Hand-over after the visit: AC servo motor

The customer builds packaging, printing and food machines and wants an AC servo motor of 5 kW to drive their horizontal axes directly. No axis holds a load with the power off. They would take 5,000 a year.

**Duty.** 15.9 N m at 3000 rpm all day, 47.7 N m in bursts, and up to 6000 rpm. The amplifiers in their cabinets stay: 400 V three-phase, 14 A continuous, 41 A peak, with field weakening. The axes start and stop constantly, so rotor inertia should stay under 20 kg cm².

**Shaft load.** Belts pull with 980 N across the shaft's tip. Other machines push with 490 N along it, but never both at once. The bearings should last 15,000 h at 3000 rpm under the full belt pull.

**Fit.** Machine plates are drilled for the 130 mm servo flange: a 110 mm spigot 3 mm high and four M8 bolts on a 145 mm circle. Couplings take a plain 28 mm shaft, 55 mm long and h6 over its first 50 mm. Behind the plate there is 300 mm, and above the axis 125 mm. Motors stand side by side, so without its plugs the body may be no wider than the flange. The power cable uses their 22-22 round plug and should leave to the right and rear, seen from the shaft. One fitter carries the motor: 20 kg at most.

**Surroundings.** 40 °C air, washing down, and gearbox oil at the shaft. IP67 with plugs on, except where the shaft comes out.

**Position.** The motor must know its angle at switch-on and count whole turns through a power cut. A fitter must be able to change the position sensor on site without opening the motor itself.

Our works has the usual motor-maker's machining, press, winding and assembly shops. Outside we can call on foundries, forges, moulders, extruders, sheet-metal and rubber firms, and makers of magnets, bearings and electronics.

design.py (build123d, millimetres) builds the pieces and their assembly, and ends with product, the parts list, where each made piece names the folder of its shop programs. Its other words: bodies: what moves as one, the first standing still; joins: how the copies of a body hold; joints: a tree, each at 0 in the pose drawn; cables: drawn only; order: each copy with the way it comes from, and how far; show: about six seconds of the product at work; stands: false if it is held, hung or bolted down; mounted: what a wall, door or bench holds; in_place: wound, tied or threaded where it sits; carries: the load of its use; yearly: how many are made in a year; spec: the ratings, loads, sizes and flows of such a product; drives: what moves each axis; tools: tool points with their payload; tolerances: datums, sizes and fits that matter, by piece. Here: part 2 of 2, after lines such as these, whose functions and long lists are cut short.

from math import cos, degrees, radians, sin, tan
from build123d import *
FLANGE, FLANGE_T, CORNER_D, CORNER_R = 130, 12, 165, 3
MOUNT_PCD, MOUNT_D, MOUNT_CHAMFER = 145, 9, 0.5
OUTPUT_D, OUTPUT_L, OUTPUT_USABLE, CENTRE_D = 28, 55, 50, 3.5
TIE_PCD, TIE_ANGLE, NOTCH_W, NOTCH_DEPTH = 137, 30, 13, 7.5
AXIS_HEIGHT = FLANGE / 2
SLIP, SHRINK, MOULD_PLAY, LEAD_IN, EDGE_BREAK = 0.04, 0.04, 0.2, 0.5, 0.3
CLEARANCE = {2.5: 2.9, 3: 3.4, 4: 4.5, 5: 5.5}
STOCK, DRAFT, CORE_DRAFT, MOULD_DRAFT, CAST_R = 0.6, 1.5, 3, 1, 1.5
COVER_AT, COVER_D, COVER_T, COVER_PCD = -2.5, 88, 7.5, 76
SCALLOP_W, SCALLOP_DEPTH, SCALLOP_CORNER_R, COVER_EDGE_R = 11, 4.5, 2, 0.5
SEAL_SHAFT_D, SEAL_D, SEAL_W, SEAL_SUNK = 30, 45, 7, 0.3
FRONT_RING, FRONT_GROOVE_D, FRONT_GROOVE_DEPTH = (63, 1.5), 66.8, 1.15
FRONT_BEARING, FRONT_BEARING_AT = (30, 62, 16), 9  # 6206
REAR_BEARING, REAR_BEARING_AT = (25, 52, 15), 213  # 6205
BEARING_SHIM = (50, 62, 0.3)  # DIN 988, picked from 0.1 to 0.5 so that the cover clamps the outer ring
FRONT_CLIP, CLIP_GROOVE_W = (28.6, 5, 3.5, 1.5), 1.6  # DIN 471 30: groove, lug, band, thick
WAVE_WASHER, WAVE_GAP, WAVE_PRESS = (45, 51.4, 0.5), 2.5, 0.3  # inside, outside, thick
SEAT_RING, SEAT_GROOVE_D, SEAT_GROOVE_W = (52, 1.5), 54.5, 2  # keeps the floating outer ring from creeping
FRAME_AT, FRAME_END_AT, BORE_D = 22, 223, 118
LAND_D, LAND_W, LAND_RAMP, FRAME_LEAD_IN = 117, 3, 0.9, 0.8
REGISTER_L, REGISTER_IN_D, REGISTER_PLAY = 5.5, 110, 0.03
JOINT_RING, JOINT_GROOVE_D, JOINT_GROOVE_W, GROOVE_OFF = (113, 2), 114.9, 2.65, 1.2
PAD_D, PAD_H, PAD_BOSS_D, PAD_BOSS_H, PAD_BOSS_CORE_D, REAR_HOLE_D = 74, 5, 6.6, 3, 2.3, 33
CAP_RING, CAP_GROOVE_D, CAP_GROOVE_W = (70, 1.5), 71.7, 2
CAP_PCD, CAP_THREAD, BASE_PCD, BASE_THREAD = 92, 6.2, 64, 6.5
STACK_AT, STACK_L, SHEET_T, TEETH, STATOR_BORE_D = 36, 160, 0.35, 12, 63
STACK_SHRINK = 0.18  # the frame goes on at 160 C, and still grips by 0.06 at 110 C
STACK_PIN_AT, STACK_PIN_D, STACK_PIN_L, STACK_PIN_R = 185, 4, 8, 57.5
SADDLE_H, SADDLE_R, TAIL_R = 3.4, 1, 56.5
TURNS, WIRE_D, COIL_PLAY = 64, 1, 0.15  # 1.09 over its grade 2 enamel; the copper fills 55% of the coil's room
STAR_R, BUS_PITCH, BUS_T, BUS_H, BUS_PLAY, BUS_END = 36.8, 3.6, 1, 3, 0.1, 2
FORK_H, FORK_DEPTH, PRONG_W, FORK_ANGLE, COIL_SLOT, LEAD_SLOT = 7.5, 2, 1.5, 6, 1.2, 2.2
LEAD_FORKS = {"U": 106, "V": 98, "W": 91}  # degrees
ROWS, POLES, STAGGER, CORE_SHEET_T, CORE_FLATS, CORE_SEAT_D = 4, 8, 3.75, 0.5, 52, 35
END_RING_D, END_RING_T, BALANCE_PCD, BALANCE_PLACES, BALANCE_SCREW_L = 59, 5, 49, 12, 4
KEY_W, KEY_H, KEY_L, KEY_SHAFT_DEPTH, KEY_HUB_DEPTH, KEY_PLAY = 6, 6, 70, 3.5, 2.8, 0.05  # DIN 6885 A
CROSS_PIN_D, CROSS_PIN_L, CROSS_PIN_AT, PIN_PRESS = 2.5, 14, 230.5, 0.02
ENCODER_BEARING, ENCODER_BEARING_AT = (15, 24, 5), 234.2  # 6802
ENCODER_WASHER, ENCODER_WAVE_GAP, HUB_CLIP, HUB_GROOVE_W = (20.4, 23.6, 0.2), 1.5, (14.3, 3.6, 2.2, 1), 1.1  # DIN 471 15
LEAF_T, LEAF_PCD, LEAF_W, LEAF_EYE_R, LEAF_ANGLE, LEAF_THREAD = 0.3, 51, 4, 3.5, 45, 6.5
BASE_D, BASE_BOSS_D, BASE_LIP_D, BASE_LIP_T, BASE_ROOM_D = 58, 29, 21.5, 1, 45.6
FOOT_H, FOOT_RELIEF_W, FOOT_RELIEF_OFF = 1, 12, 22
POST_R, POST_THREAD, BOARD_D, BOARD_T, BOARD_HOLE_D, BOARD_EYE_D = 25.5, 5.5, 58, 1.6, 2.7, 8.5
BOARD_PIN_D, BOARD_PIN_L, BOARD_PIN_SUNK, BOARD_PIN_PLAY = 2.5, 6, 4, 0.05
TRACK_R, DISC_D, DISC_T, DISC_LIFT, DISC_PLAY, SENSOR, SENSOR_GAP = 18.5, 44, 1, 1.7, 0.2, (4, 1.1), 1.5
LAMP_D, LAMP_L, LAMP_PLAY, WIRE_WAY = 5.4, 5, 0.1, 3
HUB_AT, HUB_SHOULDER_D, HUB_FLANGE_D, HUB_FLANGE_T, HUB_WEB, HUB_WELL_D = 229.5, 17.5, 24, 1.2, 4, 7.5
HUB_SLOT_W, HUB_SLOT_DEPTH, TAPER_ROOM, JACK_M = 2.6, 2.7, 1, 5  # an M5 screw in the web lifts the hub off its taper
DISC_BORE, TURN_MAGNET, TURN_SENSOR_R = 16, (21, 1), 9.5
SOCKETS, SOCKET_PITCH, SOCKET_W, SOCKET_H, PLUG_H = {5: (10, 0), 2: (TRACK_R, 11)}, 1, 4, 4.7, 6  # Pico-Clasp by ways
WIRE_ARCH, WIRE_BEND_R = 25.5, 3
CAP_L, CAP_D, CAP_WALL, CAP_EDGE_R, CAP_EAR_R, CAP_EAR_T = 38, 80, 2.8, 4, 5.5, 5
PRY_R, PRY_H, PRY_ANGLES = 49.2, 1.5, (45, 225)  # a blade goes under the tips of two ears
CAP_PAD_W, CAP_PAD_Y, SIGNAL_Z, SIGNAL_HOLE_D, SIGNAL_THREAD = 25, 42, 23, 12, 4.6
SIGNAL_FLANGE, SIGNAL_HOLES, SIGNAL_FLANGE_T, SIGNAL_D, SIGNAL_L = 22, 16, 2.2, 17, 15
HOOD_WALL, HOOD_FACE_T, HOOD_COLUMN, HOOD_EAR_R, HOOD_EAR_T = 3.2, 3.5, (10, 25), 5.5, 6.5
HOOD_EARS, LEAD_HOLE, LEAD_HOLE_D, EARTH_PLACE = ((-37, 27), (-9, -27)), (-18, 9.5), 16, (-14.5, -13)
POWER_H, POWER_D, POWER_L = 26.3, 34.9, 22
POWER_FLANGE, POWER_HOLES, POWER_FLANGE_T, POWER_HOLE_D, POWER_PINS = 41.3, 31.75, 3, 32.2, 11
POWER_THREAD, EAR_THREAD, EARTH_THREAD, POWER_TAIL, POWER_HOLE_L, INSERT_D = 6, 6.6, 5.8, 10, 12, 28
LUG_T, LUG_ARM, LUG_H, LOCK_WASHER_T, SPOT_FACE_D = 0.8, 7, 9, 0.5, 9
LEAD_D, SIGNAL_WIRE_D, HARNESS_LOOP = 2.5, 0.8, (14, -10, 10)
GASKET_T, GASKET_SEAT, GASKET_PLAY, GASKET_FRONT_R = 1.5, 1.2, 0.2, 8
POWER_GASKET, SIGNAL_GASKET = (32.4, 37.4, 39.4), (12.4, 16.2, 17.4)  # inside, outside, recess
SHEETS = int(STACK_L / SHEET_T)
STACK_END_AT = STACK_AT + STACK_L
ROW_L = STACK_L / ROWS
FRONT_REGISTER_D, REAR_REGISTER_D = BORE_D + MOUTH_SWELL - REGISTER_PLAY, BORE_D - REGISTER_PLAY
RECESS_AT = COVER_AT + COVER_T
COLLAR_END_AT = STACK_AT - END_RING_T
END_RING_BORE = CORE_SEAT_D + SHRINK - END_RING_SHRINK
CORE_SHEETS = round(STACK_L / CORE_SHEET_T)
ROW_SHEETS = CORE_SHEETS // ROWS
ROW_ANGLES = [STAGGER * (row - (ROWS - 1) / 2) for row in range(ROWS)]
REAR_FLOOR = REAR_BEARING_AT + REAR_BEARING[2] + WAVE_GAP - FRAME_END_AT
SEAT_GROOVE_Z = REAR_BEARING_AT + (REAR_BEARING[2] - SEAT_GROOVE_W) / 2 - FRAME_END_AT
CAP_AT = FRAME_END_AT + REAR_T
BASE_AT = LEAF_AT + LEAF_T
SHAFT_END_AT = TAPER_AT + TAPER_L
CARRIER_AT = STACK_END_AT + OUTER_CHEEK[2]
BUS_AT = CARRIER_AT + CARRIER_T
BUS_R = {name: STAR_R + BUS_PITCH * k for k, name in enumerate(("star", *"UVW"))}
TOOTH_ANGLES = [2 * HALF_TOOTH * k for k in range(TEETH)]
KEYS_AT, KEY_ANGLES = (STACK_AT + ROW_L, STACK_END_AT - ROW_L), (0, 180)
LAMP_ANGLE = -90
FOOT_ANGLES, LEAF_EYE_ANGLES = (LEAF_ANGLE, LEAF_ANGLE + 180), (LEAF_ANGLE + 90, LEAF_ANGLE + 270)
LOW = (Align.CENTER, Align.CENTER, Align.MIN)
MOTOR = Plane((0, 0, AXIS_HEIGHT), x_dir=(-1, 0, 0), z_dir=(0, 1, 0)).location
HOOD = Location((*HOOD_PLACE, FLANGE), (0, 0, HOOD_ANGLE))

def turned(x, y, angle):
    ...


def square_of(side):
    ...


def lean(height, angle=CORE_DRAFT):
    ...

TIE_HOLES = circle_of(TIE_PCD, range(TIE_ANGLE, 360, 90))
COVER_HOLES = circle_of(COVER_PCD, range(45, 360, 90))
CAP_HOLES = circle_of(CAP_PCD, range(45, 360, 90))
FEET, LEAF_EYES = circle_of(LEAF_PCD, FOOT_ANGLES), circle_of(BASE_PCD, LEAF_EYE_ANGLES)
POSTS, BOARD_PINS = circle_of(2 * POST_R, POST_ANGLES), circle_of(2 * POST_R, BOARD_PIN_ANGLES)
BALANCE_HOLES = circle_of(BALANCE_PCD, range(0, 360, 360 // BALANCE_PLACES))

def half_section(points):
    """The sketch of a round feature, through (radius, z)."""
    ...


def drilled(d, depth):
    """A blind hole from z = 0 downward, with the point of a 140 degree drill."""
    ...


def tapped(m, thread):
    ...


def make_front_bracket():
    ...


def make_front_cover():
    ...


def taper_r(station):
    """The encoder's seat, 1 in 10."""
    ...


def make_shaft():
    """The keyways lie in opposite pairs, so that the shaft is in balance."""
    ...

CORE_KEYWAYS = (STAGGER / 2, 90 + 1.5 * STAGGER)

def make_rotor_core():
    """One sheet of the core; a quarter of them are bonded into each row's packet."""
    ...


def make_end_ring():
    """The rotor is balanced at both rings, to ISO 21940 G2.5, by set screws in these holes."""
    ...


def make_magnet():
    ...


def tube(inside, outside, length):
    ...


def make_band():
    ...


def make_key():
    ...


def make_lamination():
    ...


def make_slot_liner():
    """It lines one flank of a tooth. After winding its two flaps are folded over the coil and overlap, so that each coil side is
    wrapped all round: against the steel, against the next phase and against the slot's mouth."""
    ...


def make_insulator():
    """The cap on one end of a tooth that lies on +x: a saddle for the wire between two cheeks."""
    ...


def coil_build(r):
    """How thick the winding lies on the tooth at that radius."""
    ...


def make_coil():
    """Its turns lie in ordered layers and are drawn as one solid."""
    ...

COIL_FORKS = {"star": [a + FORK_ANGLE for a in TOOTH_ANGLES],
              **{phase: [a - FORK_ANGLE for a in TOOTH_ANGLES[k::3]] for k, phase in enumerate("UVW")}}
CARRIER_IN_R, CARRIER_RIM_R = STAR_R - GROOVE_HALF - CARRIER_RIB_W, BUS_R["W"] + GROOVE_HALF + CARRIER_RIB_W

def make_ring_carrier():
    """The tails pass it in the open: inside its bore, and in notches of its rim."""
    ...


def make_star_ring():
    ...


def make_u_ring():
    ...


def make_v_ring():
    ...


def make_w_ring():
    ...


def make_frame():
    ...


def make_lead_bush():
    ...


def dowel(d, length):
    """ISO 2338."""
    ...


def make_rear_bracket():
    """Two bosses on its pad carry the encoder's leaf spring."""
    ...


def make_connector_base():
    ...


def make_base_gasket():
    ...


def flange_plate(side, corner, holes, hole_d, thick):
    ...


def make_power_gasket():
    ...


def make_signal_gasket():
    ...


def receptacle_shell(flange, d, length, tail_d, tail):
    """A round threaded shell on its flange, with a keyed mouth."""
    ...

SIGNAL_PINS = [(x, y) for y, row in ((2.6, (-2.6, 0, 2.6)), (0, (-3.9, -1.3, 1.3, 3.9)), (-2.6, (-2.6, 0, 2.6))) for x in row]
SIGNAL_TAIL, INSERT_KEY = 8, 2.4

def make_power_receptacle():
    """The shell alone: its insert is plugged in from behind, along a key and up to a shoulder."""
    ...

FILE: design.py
def make_power_insert():
    """The plug in which the four leads end, each with its crimped pin."""
    with BuildPart() as insert:
        with BuildSketch(Plane.XY.offset(POWER_FLANGE_T)):
            Circle((INSERT_D + SHRINK) / 2)
            with Locations((0, INSERT_D / 2)):
                Rectangle(INSERT_KEY + MOULD_PLAY, INSERT_KEY + MOULD_PLAY, mode=Mode.SUBTRACT)
        extrude(amount=-POWER_FLANGE_T - POWER_TAIL)
        with Locations(*square_of(POWER_PINS)):
            Cylinder(3.6 / 2, POWER_L - 3, align=LOW)
    return insert.part


def make_signal_receptacle():
    flange = flange_plate(SIGNAL_FLANGE, 3, SIGNAL_HOLES, CLEARANCE[2.5], SIGNAL_FLANGE_T)
    with BuildPart() as receptacle:
        add(receptacle_shell(flange, SIGNAL_D, SIGNAL_L, SIGNAL_HOLE_D - 0.4, SIGNAL_TAIL / 2))
        with Locations(*[(x, y, -SIGNAL_TAIL) for x, y in SIGNAL_PINS]):
            Cylinder(0.5, SIGNAL_TAIL + SIGNAL_L - 3, align=LOW)
    return receptacle.part


def make_earth_lug():
    with BuildPart() as lug:
        with BuildSketch():
            Circle(4)
            Rectangle(LUG_ARM, 4, align=(Align.MAX, Align.CENTER))
            Circle(4.3 / 2, mode=Mode.SUBTRACT)
        extrude(amount=LUG_T)
        with Locations((-LUG_ARM, 0)):
            Cylinder(2.2, LUG_H, align=LOW)
    return lug.part


def make_earth_washer():
    """DIN 6797 A 4.3, pressed flat."""
    with BuildPart() as washer:
        with BuildSketch():
            Circle(4)
            Circle(4.3 / 2, mode=Mode.SUBTRACT)
            with PolarLocations(4, 8):
                Rectangle(2, 1.2, mode=Mode.SUBTRACT)
        extrude(amount=LOCK_WASHER_T)
    return washer.part


def encoder_cover_casting():
    outer, inner, roof = CAP_D / 2, PAD_D / 2 - STOCK, CAP_L - CAP_WALL
    with BuildPart() as casting:
        revolve(half_section([(0, -STOCK), (outer, -STOCK), (outer - lean(CAP_L, DRAFT), CAP_L, CAP_EDGE_R), (0, CAP_L)]), Axis.Z)
        with BuildSketch(Plane.XY.offset(-STOCK)):
            with PolarLocations(CAP_PCD / 2, 4, 45):
                SlotCenterPoint((-CAP_EAR_R, 0), (0, 0), 2 * CAP_EAR_R)
        extrude(amount=CAP_EAR_T + STOCK, taper=CORE_DRAFT)
        pad_l = SIGNAL_Z + SIGNAL_FLANGE / 2 + 1
        with BuildSketch(Plane.XY.offset(-STOCK)), Locations((0, CAP_PAD_Y + STOCK + lean(pad_l, MOULD_DRAFT))):
            RectangleRounded(CAP_PAD_W + 2 * lean(pad_l, MOULD_DRAFT), CAP_PAD_W / 2, CAST_R, align=(Align.CENTER, Align.MAX))
        extrude(amount=pad_l + STOCK, taper=MOULD_DRAFT)
        fillet([e for e in casting.edges().filter_by(GeomType.HYPERBOLA) if e.length > SIGNAL_Z], 0.8)
        revolve(half_section([(0, -STOCK), (inner, -STOCK), (inner - lean(roof, DRAFT), roof, CAST_R), (0, roof)]), Axis.Z, mode=Mode.SUBTRACT)
    return casting.part


CAP_SEAT_L = PAD_H + 0.5
SIGNAL_SEAT = Plane((0, CAP_PAD_Y, SIGNAL_Z), x_dir=(1, 0, 0), z_dir=(0, 1, 0))


def make_encoder_cover():
    seat, c = PAD_D / 2, FRAME_LEAD_IN
    with BuildPart() as cover:
        add(encoder_cover_casting())
        revolve(half_section([(0, -2), (CAP_PCD, -2), (CAP_PCD, 0), (seat + lean(c, 30), 0), (seat, c), (seat, CAP_SEAT_L),
                              (seat - 1.5, CAP_SEAT_L + 1.5), (0, CAP_SEAT_L + 1.5)]), Axis.Z, mode=Mode.SUBTRACT)
        with Locations(*CAP_HOLES):
            Hole(CLEARANCE[4] / 2)
        with Locations(*[Rot(0, 0, a) * Pos(PRY_R, 0) for a in PRY_ANGLES]):
            Box(CAP_EAR_R, 3 * CAP_EAR_R, PRY_H, align=(Align.MIN, Align.CENTER, Align.MIN), mode=Mode.SUBTRACT)
        with Locations(SIGNAL_SEAT):
            Box(CAP_PAD_W + 4, 2 * CAP_L, 3, align=LOW, mode=Mode.SUBTRACT)
            Hole(SIGNAL_HOLE_D / 2, SIGNAL_TAIL)
            Hole(SIGNAL_GASKET[2] / 2, GASKET_SEAT)
            with Locations(*square_of(SIGNAL_HOLES)):
                add(tapped(2.5, SIGNAL_THREAD), mode=Mode.SUBTRACT)
    return cover.part


ENCODER_BEARINGS_AT = (ENCODER_BEARING_AT, ENCODER_BEARING_AT + ENCODER_BEARING[2] + ENCODER_WAVE_GAP)
BOSS_END_H = ENCODER_BEARING_AT - LEAD_IN - BASE_AT
LIP_H = ENCODER_BEARINGS_AT[1] + ENCODER_BEARING[2] - BASE_AT
FLOOR_H = LIP_H + BASE_LIP_T
LAMP_H, DISC_H = FLOOR_H - LAMP_L, FLOOR_H + DISC_LIFT
BOARD_H = DISC_H + DISC_T + SENSOR_GAP + SENSOR[1]
WIRE_WAY_H = FOOT_H + WIRE_WAY - LEAD_IN
# The arcs that are milled out of the ring between the two feet: from, to
FOOT_RELIEFS = [(a + FOOT_RELIEF_OFF, a + 180 - FOOT_RELIEF_OFF) for a in FOOT_ANGLES]


def make_encoder_base():
    """The lamp lies on +x, and its wires leave by a groove underneath. Bearing seat, rim and dowels place the sensor over the tracks."""
    rim, boss, seat, room, c = BASE_D / 2, BASE_BOSS_D / 2, ENCODER_BEARING[1] / 2, BASE_ROOM_D / 2, LEAD_IN
    with BuildPart() as base:
        revolve(half_section([
            (seat + c, BOSS_END_H), (boss - c, BOSS_END_H), (boss, BOSS_END_H + c), (boss, 0), (rim, 0), (rim, BOARD_H - EDGE_BREAK),
            (rim - EDGE_BREAK, BOARD_H), (room, BOARD_H), (room, FLOOR_H), (BASE_LIP_D / 2, FLOOR_H), (BASE_LIP_D / 2, LIP_H),
            (seat, LIP_H), (seat, BOSS_END_H + c)]), Axis.Z)
        with BuildSketch():
            for start, end in FOOT_RELIEFS:
                SlotArc(Edge.make_circle(LEAF_PCD / 2, start_angle=start, end_angle=end), FOOT_RELIEF_W)
        extrude(amount=FOOT_H, mode=Mode.SUBTRACT)
        with BuildSketch():
            SlotCenterPoint((rim, 0), (TRACK_R, 0), WIRE_WAY)
        extrude(amount=WIRE_WAY_H, mode=Mode.SUBTRACT)
        with Locations((TRACK_R, 0, FLOOR_H)):
            CounterBoreHole(WIRE_WAY / 2, (LAMP_D + LAMP_PLAY) / 2, LAMP_L, FLOOR_H)
        with Locations(*[Location((x, y), (180, 0, 0)) for x, y in FEET]):
            add(tapped(3, LEAF_THREAD), mode=Mode.SUBTRACT)
        with Locations(*[(x, y, BOARD_H) for x, y in POSTS]):
            add(tapped(2.5, POST_THREAD), mode=Mode.SUBTRACT)
        with Locations(*[(x, y, BOARD_H) for x, y in BOARD_PINS]):
            add(drilled(BOARD_PIN_D - PIN_PRESS, BOARD_PIN_SUNK + 1), mode=Mode.SUBTRACT)
    return base.part


def make_leaf_spring():
    """A flat ring, screwed to the encoder's feet on one diameter and to the rear bracket on the other:
    stiff against turning, soft along the shaft."""
    with BuildPart() as leaf:
        with BuildSketch() as blank:
            Circle((LEAF_PCD + LEAF_W) / 2)
            Circle((LEAF_PCD - LEAF_W) / 2, mode=Mode.SUBTRACT)
            with Locations(*FEET):
                Circle(LEAF_EYE_R)
            with PolarLocations((LEAF_PCD + BASE_PCD) / 4, 2, LEAF_EYE_ANGLES[0]):
                SlotCenterToCenter((BASE_PCD - LEAF_PCD) / 2, 2 * LEAF_EYE_R)
            fillet([v for v in blank.vertices() if abs(abs(Vector(v).length - LEAF_PCD / 2) - LEAF_W / 2) < 0.01 and abs(v.Y) > 1], CAST_R)
            with Locations(*FEET, *LEAF_EYES):
                Circle(CLEARANCE[3] / 2, mode=Mode.SUBTRACT)
        extrude(amount=LEAF_T)
    return leaf.part


HUB_JOURNAL_D = ENCODER_BEARING[0] + 0.006
HUB_GROOVE = (HUB_CLIP[0], ENCODER_BEARING_AT - HUB_GROOVE_W - HUB_AT, ENCODER_BEARING_AT - HUB_AT)
HUB_SHOULDER, HUB_SEAT = BASE_AT + LIP_H - HUB_AT, BASE_AT + DISC_H - HUB_AT
HUB_L = HUB_SEAT + DISC_T + TURN_MAGNET[1]
HUB_BORE_L = SHAFT_END_AT + TAPER_ROOM - HUB_AT


def hub_points():
    """Its outside, from the shaft's end to the disc's seat."""
    journal, shoulder, flange, c = HUB_JOURNAL_D / 2, HUB_SHOULDER_D / 2, HUB_FLANGE_D / 2, EDGE_BREAK
    return [(journal - c, 0), (journal, c), (journal, HUB_SHOULDER), (shoulder, HUB_SHOULDER), (shoulder, HUB_SEAT - HUB_FLANGE_T),
            (flange, HUB_SEAT - HUB_FLANGE_T), (flange, HUB_SEAT)]


def make_encoder_hub():
    """The taper centres and drives it; its slot takes the shaft's cross pin, so that it goes back at the same pole angle."""
    pilot, well, c, (groove_d, groove_from, groove_to) = (DISC_BORE - DISC_PLAY) / 2, HUB_WELL_D / 2, EDGE_BREAK, HUB_GROOVE
    with BuildPart() as hub:
        revolve(half_section([
            *hub_points(), (pilot, HUB_SEAT), (pilot, HUB_L - c), (pilot - c, HUB_L), (well, HUB_L), (well, HUB_BORE_L + HUB_WEB),
            (JACK_M / 2, HUB_BORE_L + HUB_WEB), (JACK_M / 2, HUB_BORE_L), (taper_r(HUB_AT + HUB_BORE_L), HUB_BORE_L),
            (taper_r(HUB_AT + c), c), (taper_r(HUB_AT) + c, 0)]), Axis.Z)
        revolve(half_section([(groove_d / 2, groove_from), (HUB_FLANGE_D, groove_from), (HUB_FLANGE_D, groove_to), (groove_d / 2, groove_to)]),
                Axis.Z, mode=Mode.SUBTRACT)
        Box(HUB_FLANGE_D, HUB_SLOT_W, HUB_SLOT_DEPTH, align=LOW, mode=Mode.SUBTRACT)
    return hub.part


def make_code_disc():
    """It is centred on its tracks while the hub turns in its bearings, and then bonded."""
    return tube(DISC_BORE, DISC_D, DISC_T)


def make_turn_magnet():
    return tube(DISC_BORE, *TURN_MAGNET)


def block(length, width, height):
    with BuildPart() as piece:
        Box(length, width, height, align=LOW)
    return piece.part


def make_light_sensor():
    return block(SENSOR[0], *SENSOR)


def make_lamp():
    with BuildPart() as lamp:
        revolve(half_section([(0, 0), (LAMP_D / 2, 0), (LAMP_D / 2, LAMP_L, 1.8), (0, LAMP_L)]), Axis.Z)
        with Locations((-0.9, 0, -1.5), (0.9, 0, -1.5)):
            Cylinder(0.25, 1.5, align=LOW)
    return lamp.part


def make_encoder_board():
    """The hub's screw passes through its eye, so that the encoder comes off whole."""
    with BuildPart() as board:
        Cylinder(BOARD_D / 2, BOARD_T, align=LOW)
        Hole(BOARD_EYE_D / 2)
        with Locations(*POSTS):
            Hole(BOARD_HOLE_D / 2)
        with Locations(*BOARD_PINS):
            Hole((BOARD_PIN_D + BOARD_PIN_PLAY) / 2)
    return board.part


def socket(ways):
    """The ways lie along x; a slot on +y keys the plug."""
    length = (ways - 1) * SOCKET_PITCH + 4.5
    with BuildPart() as header:
        Box(length, SOCKET_W, SOCKET_H, align=LOW)
        with BuildSketch(Plane.XY.offset(0.8)):
            Rectangle(length - 1.9, SOCKET_W - 1.2)
            Rectangle(1.6, SOCKET_W, align=(Align.CENTER, Align.MIN))
        extrude(amount=SOCKET_H, mode=Mode.SUBTRACT)
    return header.part


def plug(ways):
    with BuildPart() as housing:
        with BuildSketch(Plane.XY.offset(0.8)):
            Rectangle((ways - 1) * SOCKET_PITCH + 2.6 + SHRINK, SOCKET_W - 1.2)
            Rectangle(1.5, SOCKET_W / 2 + 0.3, align=(Align.CENTER, Align.MIN))
        extrude(amount=PLUG_H - 0.8)
    return housing.part


def make_oil_seal():
    """Its open side, with the sprung lip, faces out to the machine's oil. Its rubber case is 0.2 over its seat, and its lip 0.4 under the shaft."""
    shaft, case, web = SEAL_SHAFT_D / 2, SEAL_D / 2 + 0.1, SEAL_W - 2
    with BuildPart() as seal:
        revolve(half_section([
            (case - 0.4, SEAL_W), (case, SEAL_W - 0.7), (case, 0, 0.5), (case - 2.4, 0, 0.5), (case - 2.4, web, 0.5), (shaft + 2, web, 0.5),
            (shaft + 2.2, 1), (shaft + 0.8, 1), (shaft - 0.2, 2), (shaft + 0.8, web), (shaft - 0.05, SEAL_W - 0.5),
            (shaft + 0.4, SEAL_W - 0.1), (shaft + 1.4, SEAL_W - 0.5), (case - 2.2, SEAL_W - 0.5), (case - 1.8, SEAL_W)]), Axis.Z)
        with Locations((0, 0, 2.3)):
            Torus(shaft + 2.1, 0.8)
    return seal.part


def bearing_sizes(bore, outside, width):
    """Pitch radius, ball radius, and the radii of the inner and outer shoulders."""
    pitch, ball = (bore + outside) / 4, 0.15 * (outside - bore)
    return pitch, ball, pitch - 0.62 * ball, pitch + 0.72 * ball


def inner_ring(bore, outside, width):
    pitch, ball, shoulder, _ = bearing_sizes(bore, outside, width)
    with BuildPart() as ring:
        revolve(half_section([(bore / 2, 0, width / 16), (shoulder, 0), (shoulder, width), (bore / 2, width, width / 16)]), Axis.Z)
        with Locations((0, 0, width / 2)):
            Torus(pitch, ball + 0.03, mode=Mode.SUBTRACT)
    return ring.part


def outer_ring(bore, outside, width):
    """With its two shields; the row of balls is drawn as one ring."""
    pitch, ball, shoulder, lip = bearing_sizes(bore, outside, width)
    shield = [(lip, 0.4), (shoulder + 0.2, 0.4), (shoulder + 0.2, 0.9), (lip, 0.9)]
    with BuildPart() as ring:
        revolve(half_section([(outside / 2, 0, width / 16), (lip, 0), *shield, *[(r, width - z) for r, z in shield[::-1]],
                              (lip, width), (outside / 2, width, width / 16)]), Axis.Z)
        with Locations((0, 0, width / 2)):
            Torus(pitch, ball)
    return ring.part


def make_bearing_shim():
    inside, outside, thick = BEARING_SHIM
    return tube(inside, outside - 0.2, thick)


def circlip(groove_d, lug, band, thick):
    r, taper = groove_d / 2, band / 5
    with BuildPart() as clip:
        with BuildSketch():
            with Locations((-taper, 0)):
                Circle(r + band - taper)
            spread = degrees((lug / 2 + 1) / (r + lug / 2))
            with PolarLocations(r + lug / 2 - 0.1, 2, -spread, 4 * spread):
                Circle(lug / 2)
                Circle(lug / 5, mode=Mode.SUBTRACT)
            Circle(r, mode=Mode.SUBTRACT)
            Rectangle(groove_d, 2.5, align=(Align.MIN, Align.CENTER), mode=Mode.SUBTRACT)
        extrude(amount=thick)
    return clip.part


def wave_washer(inside, outside, thick, gap):
    """Four waves; it is drawn only a little higher than its gap."""
    rise = (gap + WAVE_PRESS - thick) / 2
    wave = lambda r: Edge.make_spline([(*turned(r, 0, a), rise * (1 + cos(radians(4 * a)))) for a in range(0, 360, 15)], periodic=True)
    with BuildPart() as washer:
        extrude(Face.make_surface_from_curves(wave(inside / 2), wave(outside / 2)), thick, dir=(0, 0, 1))
    return washer.part


def o_ring(groove_d, cord):
    """As it lies stretched into its groove."""
    with BuildPart() as ring:
        Torus((groove_d + cord) / 2, cord / 2)
    return ring.part


def cap_screw(m, length):
    """ISO 4762."""
    head, key = {2.5: (4.5, 2), 3: (5.5, 2.5), 4: (7, 3), 5: (8.5, 4)}[m]
    with BuildPart() as screw:
        revolve(half_section([(0, -length), (0.38 * m, -length), (m / 2, 0.12 * m - length), (m / 2, 0), (head / 2, 0),
                              (head / 2, m, m / 10), (0, m)]), Axis.Z)
        with BuildSketch(Plane.XY.offset(m)):
            RegularPolygon(key / 2, 6, major_radius=False)
        extrude(amount=-0.55 * m, mode=Mode.SUBTRACT)
    return screw.part


def button_screw(m, length):
    """ISO 7380."""
    head, high, key = {3: (5.7, 1.65, 2)}[m]
    with BuildPart() as screw:
        revolve(half_section([(0, -length), (0.38 * m, -length), (m / 2, 0.12 * m - length), (m / 2, 0), (head / 2, 0),
                              (head / 2, high, 0.85 * high), (0, high)]), Axis.Z)
        with BuildSketch(Plane.XY.offset(high)):
            RegularPolygon(key / 2, 6, major_radius=False)
        extrude(amount=-0.6 * high, mode=Mode.SUBTRACT)
    return screw.part


def set_screw(m, length):
    """ISO 4026."""
    with BuildPart() as screw:
        revolve(half_section([(0, -length), (0.38 * m, -length), (m / 2, 0.12 * m - length), (m / 2, 0), (0, 0)]), Axis.Z)
        with BuildSketch():
            RegularPolygon(m / 4, 6, major_radius=False)
        extrude(amount=-0.4 * m, mode=Mode.SUBTRACT)
    return screw.part


def at(station, angle=0, x=0, y=0, over=False):
    """A place on the motor's axis, turned about it; over: with the piece's z toward the front."""
    return MOTOR * Pos(0, 0, station) * Rot(0, 0, angle) * Pos(x, y) * Rot(180 * over, 0, 0)


MAGNET_PLACES = [(STACK_AT + ROW_L * (row + 0.5), angle + 360 / POLES * k) for row, angle in enumerate(ROW_ANGLES) for k in range(POLES)]
# For each row of the core: the angle that brings one pair of keyways onto the keys, and whether its sheets lie turned over
CORE_ROWS = [(-CORE_KEYWAYS[1], False), (-CORE_KEYWAYS[0], False), (CORE_KEYWAYS[0], True), (CORE_KEYWAYS[1], True)]
CORE_PLACES = [at(STACK_AT + ROW_L * row + CORE_SHEET_T * (k + over), angle, over=over) for row, (angle, over) in enumerate(CORE_ROWS) for k in range(ROW_SHEETS)]
# Two balancing screws on each ring, drawn opposite; the balancer moves them, or adds more
BALANCE_SEATS = [at(z, 0, x, y, z == COLLAR_END_AT) for z in (COLLAR_END_AT, STACK_END_AT + END_RING_T) for x, y in BALANCE_HOLES[::BALANCE_PLACES // 2]]
ENCODER = at(BASE_AT, LAMP_ANGLE)
POWER = HOOD * Plane.YZ.shift_origin((0, 0, POWER_H)).location
SIGNAL = at(CAP_AT) * SIGNAL_SEAT.location
EARTH = HOOD * Pos(*EARTH_PLACE, -GASKET_SEAT)
HARNESS = ENCODER * Pos(*SOCKETS[5], BOARD_H + BOARD_T) * Rot(0, 0, 90)
LAMP_PLUG = ENCODER * Pos(*SOCKETS[2], BOARD_H + BOARD_T) * Rot(0, 0, 90)
SQUEEZED = Pos(0, 0, -(GASKET_T + GASKET_SEAT) / 2)

if __name__ == "__main__":
    lamination, liner, insulator, coil = make_lamination(), make_slot_liner(), make_insulator(), make_coil()
    core, magnet, end_ring, key = make_rotor_core(), make_magnet(), make_end_ring(), make_key()
    joint_ring, ring_off = o_ring(JOINT_GROOVE_D, JOINT_RING[1]), GROOVE_OFF + JOINT_GROOVE_W / 2
    m5x25, m5x16, m4x12, m4x10 = cap_screw(5, 25), cap_screw(5, 16), cap_screw(4, 12), cap_screw(4, 10)
    m3x8, m25x6, leaf_screw, balance_screw = cap_screw(3, 8), cap_screw(2.5, 6), button_screw(3, 6), set_screw(4, BALANCE_SCREW_L)
    earth_washer, board_pin = make_earth_washer(), dowel(BOARD_PIN_D, BOARD_PIN_L)
    encoder_outer, encoder_inner = outer_ring(*ENCODER_BEARING), inner_ring(*ENCODER_BEARING)
    assembly = Compound(children=[
        at(0) * make_front_bracket(),  # Front bracket-1
        at(COVER_AT) * make_front_cover(),  # Front cover-1
        at(COVER_AT + SEAL_SUNK) * make_oil_seal(),  # Oil seal-1
        *[at(COVER_AT + SCALLOP_DEPTH, 0, x, y, True) * m4x12 for x, y in COVER_HOLES],  # Cover screw
        *[at(NOTCH_DEPTH, 0, x, y, True) * m5x25 for x, y in TIE_HOLES],  # Front screw
        at(FRONT_BEARING_AT) * outer_ring(*FRONT_BEARING),  # Front bearing outer-1
        at(FRONT_BEARING_AT) * inner_ring(*FRONT_BEARING),  # Front bearing inner-1
        at(FRONT_BEARING_AT - BEARING_SHIM[2]) * make_bearing_shim(),  # Bearing shim-1
        at(RECESS_AT + FRONT_GROOVE_DEPTH / 2) * o_ring(*FRONT_RING),  # Front ring-1
        at(FRONT_BEARING_AT - FRONT_CLIP[3]) * circlip(*FRONT_CLIP),  # Bearing clip-1
        at(0) * make_shaft(),  # Shaft-1
        at(CROSS_PIN_AT, 0, -CROSS_PIN_L / 2) * Rot(0, 90, 0) * dowel(CROSS_PIN_D, CROSS_PIN_L),  # Cross pin-1
        *[at(z, a, CORE_SEAT_D / 2 - KEY_SHAFT_DEPTH) * key for z in KEYS_AT for a in KEY_ANGLES],  # Key
        *[at(z) * end_ring for z in (COLLAR_END_AT, STACK_END_AT)],  # End ring
        *[place * balance_screw for place in BALANCE_SEATS],  # Balance screw
        *[place * core for place in CORE_PLACES],  # Rotor core
        *[at(z, angle) * magnet for z, angle in MAGNET_PLACES],  # Magnet
        at(STACK_AT) * make_band(),  # Band-1
        at(REAR_BEARING_AT) * outer_ring(*REAR_BEARING),  # Rear bearing outer-1
        at(REAR_BEARING_AT) * inner_ring(*REAR_BEARING),  # Rear bearing inner-1
        at(FRAME_END_AT + REAR_FLOOR - WAVE_GAP - WAVE_PRESS / 2) * wave_washer(*WAVE_WASHER, WAVE_GAP),  # Wave washer-1
        at(FRAME_END_AT + SEAT_GROOVE_Z + SEAT_GROOVE_W / 2) * o_ring((SEAT_GROOVE_D + SEAT_RING[0]) / 2 - SEAT_RING[1], SEAT_RING[1]),  # Seat ring-1
        at(FRAME_AT) * make_frame(),  # Frame-1
        *[at(z) * joint_ring for z in (FRAME_AT + ring_off, FRAME_END_AT - ring_off)],  # Joint ring
        *[at(STACK_AT + STACK_L / SHEETS * k) * lamination for k in range(SHEETS)],  # Lamination
        Pos(0, STACK_PIN_AT, AXIS_HEIGHT + STACK_PIN_R) * dowel(STACK_PIN_D, STACK_PIN_L),  # Stack pin-1
        *[at(STACK_AT + STACK_L / 2, a, over=over) * liner for over in (False, True) for a in TOOTH_ANGLES],  # Slot liner
        *[at(z, a, over=z == STACK_AT) * insulator for z in (STACK_AT, STACK_END_AT) for a in TOOTH_ANGLES],  # Insulator
        *[at(STACK_AT + STACK_L / 2, a) * coil for a in TOOTH_ANGLES],  # Coil
        at(CARRIER_AT) * make_ring_carrier(),  # Ring carrier-1
        at(BUS_AT, COIL_FORKS["star"][0]) * make_star_ring(),  # Star ring-1

        at(BUS_AT, LEAD_FORKS["U"]) * make_u_ring(),  # U ring-1
        at(BUS_AT, LEAD_FORKS["V"]) * make_v_ring(),  # V ring-1
        at(BUS_AT, LEAD_FORKS["W"]) * make_w_ring(),  # W ring-1
        at(FRAME_END_AT) * make_rear_bracket(),  # Rear bracket-1
        *[at(CAP_AT, 0, x, y) * m5x16 for x, y in TIE_HOLES],  # Rear screw
        HOOD * Pos(*LEAD_HOLE, -GASKET_SEAT) * make_lead_bush(),  # Lead bush-1
        HOOD * SQUEEZED * make_base_gasket(),  # Base gasket-1
        HOOD * make_connector_base(),  # Connector base-1
        *[HOOD * Pos(x, y, HOOD_EAR_T) * m4x12 for x, y in HOOD_EARS],  # Base screw
        EARTH * make_earth_lug(),  # Earth lug-1
        EARTH * Pos(0, 0, LUG_T) * earth_washer,  # Earth washer-1
        *[HOOD * Pos(x, y, HOOD_EAR_T - LOCK_WASHER_T) * earth_washer for x, y in HOOD_EARS],  # Base washer
        EARTH * Pos(0, 0, LUG_T + LOCK_WASHER_T) * cap_screw(4, 6),  # Earth screw-1
        POWER * SQUEEZED * make_power_gasket(),  # Power gasket-1
        POWER * make_power_receptacle(),  # Power receptacle-1
        POWER * make_power_insert(),  # Power insert-1
        *[POWER * Pos(x, y, POWER_FLANGE_T) * m3x8 for x, y in square_of(POWER_HOLES)],  # Power screw
        ENCODER * make_encoder_base(),  # Encoder base-1
        ENCODER * Pos(0, 0, -LEAF_T) * make_leaf_spring(),  # Leaf spring-1
        *[ENCODER * Pos(x, y, -LEAF_T) * Rot(180, 0, 0) * leaf_screw for x, y in FEET],  # Leaf screw
        *[ENCODER * Pos(x, y) * leaf_screw for x, y in LEAF_EYES],  # Encoder screw
        *[at(z) * encoder_outer for z in ENCODER_BEARINGS_AT],  # Encoder bearing outer
        *[at(z) * encoder_inner for z in ENCODER_BEARINGS_AT],  # Encoder bearing inner
        at(ENCODER_BEARINGS_AT[1] - ENCODER_WAVE_GAP - WAVE_PRESS / 2) * wave_washer(*ENCODER_WASHER, ENCODER_WAVE_GAP),  # Encoder washer-1
        at(ENCODER_BEARING_AT - HUB_CLIP[3], 90) * circlip(*HUB_CLIP),  # Hub clip-1
        ENCODER * Pos(TRACK_R, 0, LAMP_H) * make_lamp(),  # Lamp-1
        at(HUB_AT) * make_encoder_hub(),  # Encoder hub-1
        at(HUB_AT + HUB_BORE_L + HUB_WEB) * cap_screw(4, 12),  # Hub screw-1
        at(BASE_AT + DISC_H) * make_code_disc(),  # Code disc-1
        at(BASE_AT + DISC_H + DISC_T) * make_turn_magnet(),  # Turn magnet-1
        *[ENCODER * Pos(x, y, BOARD_H - BOARD_PIN_SUNK) * board_pin for x, y in BOARD_PINS],  # Board pin
        ENCODER * Pos(0, 0, BOARD_H) * make_encoder_board(),  # Encoder board-1
        ENCODER * Pos(TRACK_R, 0, BOARD_H - SENSOR[1]) * make_light_sensor(),  # Light sensor-1
        HARNESS * socket(5),  # Harness socket-1
        HARNESS * plug(5),  # Harness plug-1
        LAMP_PLUG * socket(2),  # Lamp socket-1
        LAMP_PLUG * plug(2),  # Lamp plug-1
        *[ENCODER * Pos(x, y, BOARD_H + BOARD_T) * m25x6 for x, y in POSTS],  # Board screw
        at(CAP_AT + GROOVE_OFF + CAP_GROOVE_W / 2) * o_ring(CAP_GROOVE_D, CAP_RING[1]),  # Cover ring-1
        at(CAP_AT) * make_encoder_cover(),  # Encoder cover-1
        *[at(CAP_AT + CAP_EAR_T, 0, x, y) * m4x10 for x, y in CAP_HOLES],  # Encoder cover screw
        SIGNAL * SQUEEZED * make_signal_gasket(),  # Signal gasket-1
        SIGNAL * make_signal_receptacle(),  # Signal receptacle-1
        *[SIGNAL * Pos(x, y, SIGNAL_FLANGE_T) * m25x6 for x, y in square_of(SIGNAL_HOLES)],  # Signal screw
    ])


def copies(name, count, first=1):
    return [f"{name}-{k}" for k in range(first, first + count)]


def made(folder, material, finish, **more):
    return {"folder": folder, "material": material, "finish": finish, **more}


def bought(name, material, finish, grams, **more):
    return {"bought": name, "material": material, "finish": finish, "grams": grams, **more}


def screw(name):
    return {"bought": name, "finish": "zinc steel"}


def register_fit(d, joint, way):
    """Both lands of a register, one on each side of its O-ring."""
    return {"features": [{"at": [d / 2, 0, joint + way * z], "size": "js6"} for z in (GROOVE_OFF / 2, REGISTER_L - 2 * LEAD_IN)]}


def put(names, way, travel=30):
    return {"put": [names] if isinstance(names, str) else names, "from": list(way), "travel": travel}


def stacked(names):
    return [{"put": names[:1]}, *[put(name, REAR, 5) for name in names[1:]]]


def point(place, x=0, y=0, z=0):
    return list((place * Pos(x, y, z)).position)


def heading(place, x, y, z):
    return list((Vector(point(place, x, y, z)) - place.position).normalized())


def cable(d, finish, *stations):
    return {"d": d, "finish": finish, "through": [["stator", point(place, *p), heading(place, *way)] for place, p, way in stations]}


FRONT, REAR, UP = (0, -1, 0), (0, 1, 0), (0, 0, 1)
BLACK = "black paint"


def coil_tail(name, angle):
    """It rises beside the carrier, and bends over the ribs into its fork."""
    way, bend, level = 1 if name == "star" else -1, 1.5 * WIRE_D, BUS_AT + FORK_H - FORK_DEPTH + WIRE_D / 2
    r, fork = (CARRIER_IN_R if way > 0 else CARRIER_RIM_R) - way * (WIRE_D - MOULD_PLAY), at(0, angle)
    return cable(WIRE_D, "copper", (fork, (r, 0, STACK_END_AT + SADDLE_H + coil_build(r)), (0, 0, 1)), (fork, (r, 0, level - bend), (0, 0, 1)),
                 (fork, (r + way * bend, 0, level), (way, 0, 0)), (fork, (BUS_R[name] + way * BUS_T, 0, level), (way, 0, 0)))


def power_lead(colour, start, stations, pin, arrival):
    """Its way is given in the connector base's frame; the bow lets the insert be drawn out through the face and plugged into its shell."""
    y, z = square_of(POWER_PINS)[pin]
    return cable(LEAD_D, f"{colour} plastic", *start, *[(HOOD, *station) for station in (*stations, ((-POWER_TAIL, y, POWER_H + z), arrival))])


def lead_fork(phase):
    return [(at(BUS_AT + FORK_H - FORK_DEPTH + LEAD_SLOT / 2, LEAD_FORKS[phase]), (BUS_R[phase] + BUS_T / 2, 0, 0), (1, 0, 0))]


def signal_wire(way, pin, colour):
    """It lies in a loop over the board, so that the cover lifts far enough to reach the plug."""
    y, (x0, y0, r), (u, v) = (2 - way) * SOCKET_PITCH, HARNESS_LOOP, SIGNAL_PINS[pin]
    return cable(SIGNAL_WIRE_D, f"{colour} plastic", (SIGNAL, (u, v, -SIGNAL_TAIL), (0, 0, -1)),
                 (SIGNAL, (u, v - WIRE_BEND_R, -SIGNAL_TAIL - WIRE_BEND_R), (0, -1, 0)), (ENCODER, (-BOARD_D / 2 + WIRE_BEND_R, u - 1, WIRE_ARCH), (1, -0.5, 0)),
                 (ENCODER, (-18 - 0.7 * y, y0 - 0.7 * y, WIRE_ARCH), (1, -1, 0)), (ENCODER, (x0 - r, y0 - r - y, WIRE_ARCH), (1, 0, 0)),
                 (ENCODER, (x0, y0 - r - y, WIRE_ARCH), (1, 0, 0)), (ENCODER, (x0 + r + y, y0, WIRE_ARCH), (0, 1, 0)),
                 (ENCODER, (x0, y, WIRE_ARCH), (-1, 0, 0)), (HARNESS, (y, 0, PLUG_H), (0, 0, -1)))


def lamp_wire(side, colour):
    """Along the groove under the base, up beside it and over the board."""
    y, low, outside, bend, (x1, y1) = side * SOCKET_PITCH / 2, LAMP_H - 2, BASE_D / 2 + WIRE_BEND_R, WIRE_BEND_R, SOCKETS[2]
    return cable(SIGNAL_WIRE_D, f"{colour} plastic", (ENCODER, (TRACK_R, y, low), (1, 0, 0)), (ENCODER, (outside - bend, y, low), (1, 0, 0)),
                 (ENCODER, (outside, y, low + bend), (0, 0, 1)), (ENCODER, (outside, y + y1 / 2, WIRE_ARCH - bend), (0, 0.5, 1)),
                 (ENCODER, (x1 + bend, y + y1, WIRE_ARCH), (-1, 0, 0)), (LAMP_PLUG, (y, 0, PLUG_H), (0, 0, -1)))


product = {
    "name": "AC servo motor, 5 kW, 130 mm flange",
    "yearly": 5000,
    "pieces": {
        # The whole bracket is painted black, but for its turned faces
        "Front bracket": made("front_bracket", "aluminium A356", "aluminium", inside=BLACK),
        "Front cover": made("front_cover", "aluminium A380", "#9b9b9d cast aluminium"),
        "Frame": made("frame", "aluminium 6063-T6", BLACK),
        "Rear bracket": made("rear_bracket", "aluminium A380", BLACK),
        "Connector base": made("connector_base", "aluminium A380", BLACK),
        "Encoder cover": made("encoder_cover", "aluminium A380", BLACK),
        "Shaft": made("shaft", "steel C45", "steel"),
        "Rotor core": made("rotor_core", "electrical steel M400-50A", "steel"),
        "End ring": made("end_ring", "stainless steel 303", "stainless steel"),
        "Lamination": made("lamination", "electrical steel M270-35A", "steel"),
        "Slot liner": made("slot_liner", "PET", "#e9e2cf plastic"),
        "Insulator": made("insulator", "PBT-GF30 V0", "#e6dcbe plastic"),
        "Ring carrier": made("ring_carrier", "PBT-GF30 V0", "#e6dcbe plastic"),
        "Star ring": made("star_ring", "copper", "copper"),
        "U ring": made("u_ring", "copper", "copper"),
        "V ring": made("v_ring", "copper", "copper"),
        "W ring": made("w_ring", "copper", "copper"),
        "Base gasket": made("base_gasket", "rubber NBR", "black rubber"),
        "Power gasket": made("power_gasket", "rubber NBR", "black rubber"),
        "Signal gasket": made("signal_gasket", "rubber NBR", "black rubber"),
        "Encoder base": made("encoder_base", "aluminium 6061-T6", "aluminium"),
        "Leaf spring": made("leaf_spring", "stainless spring steel 301", "stainless steel", flexible=True),
        "Encoder hub": made("encoder_hub", "stainless steel 303", "stainless steel"),
        "Encoder board": made("encoder_board", "FR4", "green plastic"),
        # Only the wire and the tape are bought: coils and band are wound and cured in place
        "Coil": bought(f"enamelled copper wire {WIRE_D} mm grade 2 class F, {TURNS} turns, stator winding 400 V", "copper", "copper", 172),
        "Band": bought("glass-fibre banding tape with epoxy resin, class F", "glass fibre", "#d8c58c plastic", 17),
        "Magnet": bought("NdFeB rotor magnet N48SH 20 x 4.5 x 39.9, nickel plated, unmagnetised", "NdFeB", "nickel", 23.7),
        "Key": bought("parallel key DIN 6885 A 6x6x70", "steel C45", "steel", 19),
        # Clearance C3: the inner rings are pressed on, and run warmer than the outer ones
        "Front bearing outer": bought("ball bearing 6206-2Z 30x62x16 C3", "bearing steel 100Cr6", "steel", 135),
        "Front bearing inner": bought("ball bearing 6206-2Z 30x62x16 C3", "bearing steel 100Cr6", "steel", 65),
        "Rear bearing outer": bought("ball bearing 6205-2Z 25x52x15 C3", "bearing steel 100Cr6", "steel", 87),
        "Rear bearing inner": bought("ball bearing 6205-2Z 25x52x15 C3", "bearing steel 100Cr6", "steel", 43),
        "Bearing clip": bought("circlip DIN 471 30x1.5", "spring steel", "blackened steel", 3.3, flexible=True),
        # Clearance C3: the hub swells under these rings on its taper, and when it is warm
        "Encoder bearing outer": bought("ball bearing 6802-2Z 15x24x5 P5 C3", "bearing steel 100Cr6", "steel", 4.5),
        "Encoder bearing inner": bought("ball bearing 6802-2Z 15x24x5 P5 C3", "bearing steel 100Cr6", "steel", 2.5),
        "Hub clip": bought("circlip DIN 471 15x1", "spring steel", "blackened steel", 0.7, flexible=True),
        "Bearing shim": bought("shim ring DIN 988 50x62x0.3", "steel", "steel", 2.5),
        "Encoder washer": bought("wave washer 23.6x20.4x0.2 for bearing 6802, free height 2", "spring steel", "blackened steel", 0.2, flexible=True),
        "Wave washer": bought("wave washer 51.4x45x0.5 for bearing 6205, free height 4", "spring steel", "blackened steel", 2, flexible=True),
        "Oil seal": bought("oil seal 30x45x7 FKM", "rubber FKM", "#3b2624 rubber", 9),
        "Joint ring": {"bought": "ORING 113x2", "material": "rubber NBR", "finish": "black rubber"},
        "Front ring": {"bought": "ORING 63x1.5", "material": "rubber NBR", "finish": "black rubber"},
        "Lead bush": bought("flanged cable bush for a 16 mm hole", "silicone", "black rubber", 0.6),
        # All O-rings are greased when they are fitted
        "Seat ring": {"bought": "ORING 52x1.5", "material": "rubber FKM", "finish": "black rubber"},
        "Cover ring": {"bought": "ORING 70x1.5", "material": "rubber NBR", "finish": "black rubber"},
        "Power receptacle": bought("power receptacle shell MIL-DTL-5015 size 22, box mount, IP67", "aluminium", "blackened steel", 35),
        "Power insert": bought("keyed insert 22-22 with four size 8 crimp pins, barrels reduced for 2.5 mm2, 500 V 46 A", "PBT", "black plastic", 30),
        "Signal receptacle": bought("signal receptacle, round, 10 pins, IP67", "zinc", "nickel", 16),
        "Earth lug": bought("ring terminal M4 for 2.5 mm2, upright barrel", "copper", "tin", 1.2),
        "Earth washer": bought("toothed lock washer DIN 6797 A 4.3", "spring steel", "zinc steel", 0.1),
        "Base washer": bought("toothed lock washer DIN 6797 A 4.3", "spring steel", "zinc steel", 0.1),
        "Stack pin": {"bought": "ISO2338 4x8", "finish": "steel"},
        "Cross pin": {"bought": "ISO2338 2.5x14", "finish": "steel"},
        "Board pin": {"bought": "ISO2338 2.5x6", "finish": "steel"},
        "Code disc": bought("chrome-on-glass code disc 44x16x1, three nonius tracks", "glass", "clear", 3.3),
        "Lamp": bought("infrared LED 850 nm 20 mA with collimating lens, 125 C", "glass", "gold", 0.3),
        "Light sensor": bought("phased-array photo sensor for nonius encoders, QFN-16, 3.3 V, 125 C", "epoxy", "black plastic", 0.1),
        "Turn magnet": bought("ring magnet 21x16x1, N38SH, magnetised across", "NdFeB", "nickel", 1.1),
        "Harness socket": bought("Molex Pico-Clasp header 501331-0507, 105 C", "PA6", "#eee6d0 plastic", 0.2),
        "Harness plug": bought("Molex Pico-Clasp plug 501330-0500, 105 C", "PA6", "white plastic", 0.2),
        "Lamp socket": bought("Molex Pico-Clasp header 501331-0207, 105 C", "PA6", "#eee6d0 plastic", 0.1),
        "Lamp plug": bought("Molex Pico-Clasp plug 501330-0200, 105 C", "PA6", "white plastic", 0.1),
        # All screws are set with thread locker, but for the earth screw and the two base screws, which have toothed washers
        "Front screw": screw("ISO4762 M5x25"),
        "Rear screw": screw("ISO4762 M5x16"),
        "Cover screw": screw("ISO4762 M4x12"),
        "Base screw": screw("ISO4762 M4x12"),
        "Encoder cover screw": screw("ISO4762 M4x10"),
        "Earth screw": screw("ISO4762 M4x6"),
        "Power screw": screw("ISO4762 M3x8"),
        "Hub screw": screw("ISO4762 M4x12"),
        "Encoder screw": screw("ISO7380 M3x6"),
        "Leaf screw": screw("ISO7380 M3x6"),
        "Balance screw": screw("ISO4026 M4x4"),
        "Signal screw": screw("ISO4762 M2.5x6"),
        "Board screw": screw("ISO4762 M2.5x6"),
    },
    "bodies": {
        "stator": ["Frame-1"],
        "rotor": ["Shaft-1", "Cross pin-1", *copies("Key", 4), *copies("End ring", 2), *copies("Balance screw", 4), *copies("Rotor core", CORE_SHEETS),
                  *copies("Magnet", ROWS * POLES), "Band-1", "Front bearing inner-1", "Rear bearing inner-1", "Bearing clip-1", "Encoder hub-1",
                  "Hub screw-1", "Hub clip-1", *copies("Encoder bearing inner", 2), "Code disc-1", "Turn magnet-1"],
    },
    "joins": [
        # The strip comes with baking varnish, which bonds the sheets of the stator and of each rotor packet
        *[[f"Lamination-{k}", f"Lamination-{k + 1}", "glue"] for k in range(1, SHEETS)],
        *[[f"Rotor core-{k}", f"Rotor core-{k + 1}", "glue"] for k in range(1, CORE_SHEETS) if k % ROW_SHEETS],
        *[[name, "Frame-1", "press"] for name in copies("Lamination", SHEETS)],
        ["Stack pin-1", "Frame-1", "press"],
        # Coil tails and leads are fused into the rings' forks; impregnating varnish then sets the winding and coats the rings
        *[[f"Insulator-{k + 1}", f"Lamination-{1 if k < TEETH else SHEETS}", "glue"] for k in range(2 * TEETH)],
        *[[f"Coil-{k % TEETH + 1}", f"Insulator-{k + 1}", "tie"] for k in range(2 * TEETH)],
        *[[f"Slot liner-{k + 1}", f"Coil-{k % TEETH + 1}", "glue"] for k in range(2 * TEETH)],
        *[["Ring carrier-1", name, "glue"] for name in (*copies("Insulator", TEETH, TEETH + 1), "Star ring-1", "U ring-1", "V ring-1", "W ring-1")],
        # Packets and bearings are pressed on cold, the bearings by a sleeve on their inner rings.
        *[[name, "Shaft-1", "press"] for name in (*copies("End ring", 2), *copies("Rotor core", CORE_SHEETS), "Front bearing inner-1",
                                                  "Rear bearing inner-1", "Cross pin-1")],
        *[[f"Magnet-{k + 1}", f"Rotor core-{k // POLES * ROW_SHEETS + ROW_SHEETS // 2}", "glue"] for k in range(ROWS * POLES)],
        *[["Band-1", name, "tie"] for name in copies("Magnet", ROWS * POLES)],
        ["Bearing clip-1", "Shaft-1", "snap"],
        *[[name, "Encoder hub-1", "press"] for name in copies("Encoder bearing inner", 2)],
        # The bearing next to the disc is bonded against the base's lip; the other floats on the wave washer
        ["Encoder bearing outer-2", "Encoder base-1", "glue"],
        ["Hub clip-1", "Encoder hub-1", "snap"],
        *[[name, "Encoder base-1", "press"] for name in copies("Board pin", 2)],
        ["Lead bush-1", "Frame-1", "press"],
        ["Oil seal-1", "Front cover-1", "press"],
        ["Code disc-1", "Encoder hub-1", "glue"],
        ["Turn magnet-1", "Encoder hub-1", "glue"],
        ["Lamp-1", "Encoder base-1", "glue"],
        ["Light sensor-1", "Encoder board-1", "solder"],
        ["Harness socket-1", "Encoder board-1", "solder"],
        ["Lamp socket-1", "Encoder board-1", "solder"],
        # The plugs latch in their sockets; the latches are not drawn
        ["Power insert-1", "Power receptacle-1", "press"],
        ["Harness plug-1", "Harness socket-1", "press"],
        ["Lamp plug-1", "Lamp socket-1", "press"],
    ],
    "joints": [{"name": "shaft", "type": "hinge", "on": "stator", "moves": "rotor", "at": [0, 0, AXIS_HEIGHT], "axis": FRONT}],
    "drives": [{"joint": "shaft", "by": ["Coil-1", "Magnet-1"], "rated": 15.9, "peak": 47.7, "speed": 6000 * 6, "brake": False}],
    "tools": [{"on": "Shaft-1", "at": [0, -OUTPUT_L, AXIS_HEIGHT], "payload_kg": 100}],
    # U, V, W: from the amplifier, 400 V, 14 A rated and 41 A peak; power receptacle, its insert, leads of 2.5 mm2, phase rings, four
    #   coils in parallel on each, star ring. PE: fourth pin, lead, lug and earth screw on the unpainted floor of the frame's recess;
    #   from the frame by both base screws and their toothed washers to the connector base, and by its unpainted face to the shell.
    # 5 V, 0.1 A, and the battery's 3.6 V, 20 uA: from the amplifier; signal receptacle, harness, J1. The serial pair runs with them,
    #   and the shield ends on the receptacle's shell. The board makes 3.3 V for its sensors and feeds the lamp with 20 mA from J2.
    #   Its chips are rated to 125 C, and the controller's own temperature sensor reports an overheated motor to the amplifier.
    # No brake and no fan. Driver, fuses, overload trip, forced stop and safe torque off are the amplifier's, in its cabinet.
    "cables": [
        *[coil_tail(name, angle) for name, angles in COIL_FORKS.items() for angle in angles],
        power_lead("red", lead_fork("U"), [((-15.5, 8, -3), (-0.2, -0.8, 0.7)), ((-27.5, -5, 11), (0, -0.5, 0.9))], 2, (1, 0.1, -0.3)),
        power_lead("white", lead_fork("V"), [((-18, 8.5, -4.5), (-0.2, -0.8, 0.7)), ((-28.5, 3.5, 15), (0.2, 0, 0.9))], 3, (1, 0, -0.4)),
        power_lead("black", lead_fork("W"), [((-21.5, 9, -2.5), (-0.3, -0.6, 0.7)), ((-27, 12, 21), (0, 0.1, 1))], 0, (1, 0, -0.2)),
        power_lead("green", [(EARTH, (-LUG_ARM, 0, LUG_H), UP)], [((-28, -14.5, 25), (0, 0.2, 1))], 1, (1, -0.1, -0.4)),
        *[signal_wire(way, pin, colour) for way, (pin, colour) in enumerate(zip((3, 7, 8, 9, 6), ("orange", "white", "blue", "black", "red")))],
        lamp_wire(-1, "red"),
        lamp_wire(1, "black"),
    ],
    "order": [
        {"group": "rotor", "steps": [
            {"put": ["Shaft-1"]},
            put("End ring-1", REAR, 220),
            *[put(copies("Key", 4)[k::2], heading(at(0, angle), 1, 0, 0)) for k, angle in enumerate(KEY_ANGLES)],
            *[step for row in range(ROWS) for step in (
                {"group": f"packet {row + 1}", "steps": stacked(copies("Rotor core", ROW_SHEETS, row * ROW_SHEETS + 1))},
                put(f"@packet {row + 1}", REAR, 220 - row * ROW_L))],
            put("End ring-2", REAR, 60),
            put("Cross pin-1", heading(MOTOR, 1, 0, 0)),
            # The magnets are glued between their nibs and banded unmagnetised; the rotor is then magnetised, and balanced
            *[put(f"Magnet-{k + 1}", heading(at(0, angle), 1, 0, 0)) for k, (_, angle) in enumerate(MAGNET_PLACES)],
            {"put": ["Band-1"], "in_place": "wound"},
            put(copies("Balance screw", 2), FRONT),
            put(copies("Balance screw", 2, 3), REAR),
            put(["Rear bearing inner-1", "Rear bearing outer-1"], REAR, 40),
            # The front bearing slips into its bracket first, and takes it along when it is pressed onto the shaft
            {"group": "front", "steps": [{"put": ["Front bracket-1"]}, put("Joint ring-1", REAR),
                                         put(["Front bearing inner-1", "Front bearing outer-1"], FRONT, 40)]},
            put("@front", FRONT, 100),
            put("Bearing clip-1", FRONT, 80),
            put(["Bearing shim-1", "Front ring-1"], FRONT, 80),
            {"group": "cover", "steps": [{"put": ["Front cover-1"]}, put("Oil seal-1", FRONT)]},
            put("@cover", FRONT, 80),
            put(copies("Cover screw", 4), FRONT)]},
        {"group": "stator", "steps": [
            *stacked(copies("Lamination", SHEETS)),
            # The stack is lined and wound while it lies opened out; it is drawn closed throughout
            put(copies("Slot liner", TEETH), REAR, 180),
            put(copies("Slot liner", TEETH, TEETH + 1), REAR, 180),
            put(copies("Insulator", TEETH), FRONT),
            put(copies("Insulator", TEETH, TEETH + 1), REAR),
            {"put": copies("Coil", TEETH), "in_place": "wound"},
            put("Ring carrier-1", REAR),
            put(["Star ring-1", "U ring-1", "V ring-1", "W ring-1"], REAR)]},
        {"put": ["Frame-1"]},
        put("@stator", FRONT, 220),
        # The leads, with their pins crimped on, are led out through the bush while the rear is open, and clipped into the insert
        put(["Stack pin-1", "Lead bush-1"], UP),
        {"group": "rear", "steps": [{"put": ["Rear bracket-1"]}, put("Joint ring-2", FRONT), put("Wave washer-1", FRONT), put("Seat ring-1", FRONT),
                                    put("Cover ring-1", REAR)]},
        put("@rear", REAR, 40),
        put(copies("Rear screw", 4), REAR),
        put("@rotor", FRONT, 260),
        put(copies("Front screw", 4), FRONT, 40),
        put("Earth lug-1", UP),
        put("Earth washer-1", UP),
        put("Earth screw-1", UP),
        put("Base gasket-1", UP),
        put("Connector base-1", UP),
        put(copies("Base washer", 2), UP, 60),
        put(copies("Base screw", 2), UP, 60),
        put("Power gasket-1", heading(POWER, 0, 0, 1)),
        {"group": "receptacle", "steps": [{"put": ["Power receptacle-1"]}, put("Power insert-1", heading(POWER, 0, 0, -1))]},
        put("@receptacle", heading(POWER, 0, 0, 1)),
        put(copies("Power screw", 4), heading(POWER, 0, 0, 1), 40),
        # The encoder is built in a clean room and calibrated against a reference; its controller keeps the table of errors
        {"group": "encoder", "steps": [
            {"put": ["Encoder base-1"]},
            put(["Lamp-1", *copies("Board pin", 2)], REAR),
            put(["Encoder bearing inner-2", "Encoder bearing outer-2"], FRONT),
            put("Encoder hub-1", REAR),
            put("Encoder washer-1", FRONT),
            put(["Encoder bearing inner-1", "Encoder bearing outer-1"], FRONT),
            put("Hub clip-1", FRONT),
            put("Leaf spring-1", FRONT),
            put(copies("Leaf screw", 2), FRONT),
            put("Code disc-1", REAR),
            put("Turn magnet-1", REAR),
            {"group": "board", "steps": [{"put": ["Encoder board-1"]}, put("Light sensor-1", FRONT), put(["Harness socket-1", "Lamp socket-1"], REAR)]},
            put("@board", REAR),
            put(copies("Board screw", 3), REAR),
            put("Lamp plug-1", REAR)]},
        put("@encoder", REAR),
        # The hub's screw is tightened to 1.5 N m
        put("Hub screw-1", REAR),
        put(copies("Encoder screw", 2), REAR),
        # With direct current from U to V and W the rotor lines up on a pole, and the encoder stores that angle
        put("Harness plug-1", REAR),
        {"group": "cap", "steps": [{"put": ["Encoder cover-1"]}, put("Signal gasket-1", UP), put("Signal receptacle-1", UP),
                                   put(copies("Signal screw", 4), UP)]},
        put("@cap", REAR, 50),
        put(copies("Encoder cover screw", 4), REAR, 50),
    ],
    "show": [{"move": {"shaft": 90}, "seconds": 0.6}, {"move": {"shaft": 180}, "seconds": 0.6}, {"move": {"shaft": -180}, "seconds": 1.2},
             {"move": {"shaft": 1080}, "seconds": 2.4, "steady": True}, {"move": {"shaft": 0}, "seconds": 1.4}],
    "carries": [{"on": ["Shaft-1"], "newtons": 980}],
    "tolerances": {"End ring": {"general": "ISO 2768-mK", "datums": [[END_RING_D / 2 - 2 * LEAD_IN, 0, 0], [END_RING_BORE / 2, 0, END_RING_T / 2]],
                                "features": [{"at": [END_RING_BORE / 2, 0, END_RING_T / 2], "size": "H7"}]},
                   "Front bracket": register_fit(FRONT_REGISTER_D, FRAME_AT, 1),
                   "Rear bracket": register_fit(REAR_REGISTER_D, 0, -1),
                   "Lamination": {"features": [{"at": [*turned((BORE_D + STACK_SHRINK) / 2, 0, TOOTH_ANGLES[1]), SHEET_T / 2], "size": [-0.055, 0.055]}]},
                   "Rotor core": {"features": [{"at": [*turned(CORE_SEAT_D / 2, 0, 360 / POLES), CORE_SHEET_T / 2], "size": [-0.05, 0.02]}]}},
    "stands": False,
    "mounted": ["Front bracket-1"],
    # IP67 holds with both plugs on, and not where the shaft passes its seal
    "spec": {"size": [FLANGE, OUTPUT_L + CAP_AT + CAP_L, None], "grams": 18000, "volts": 400, "watts": 5000, "ip": 67,
             "mates": [["Front bracket-1", f"PCD {MOUNT_PCD}"]],
             "loads": [{"on": "Shaft-1", "newtons": 980, "way": [0, 0, -1], "at": [0, -OUTPUT_L, AXIS_HEIGHT]},
                       {"on": "Shaft-1", "newtons": 490, "way": REAR, "at": [0, -OUTPUT_L, AXIS_HEIGHT]},
                       {"joint": "shaft", "newton_metres": 47.7}]},
}
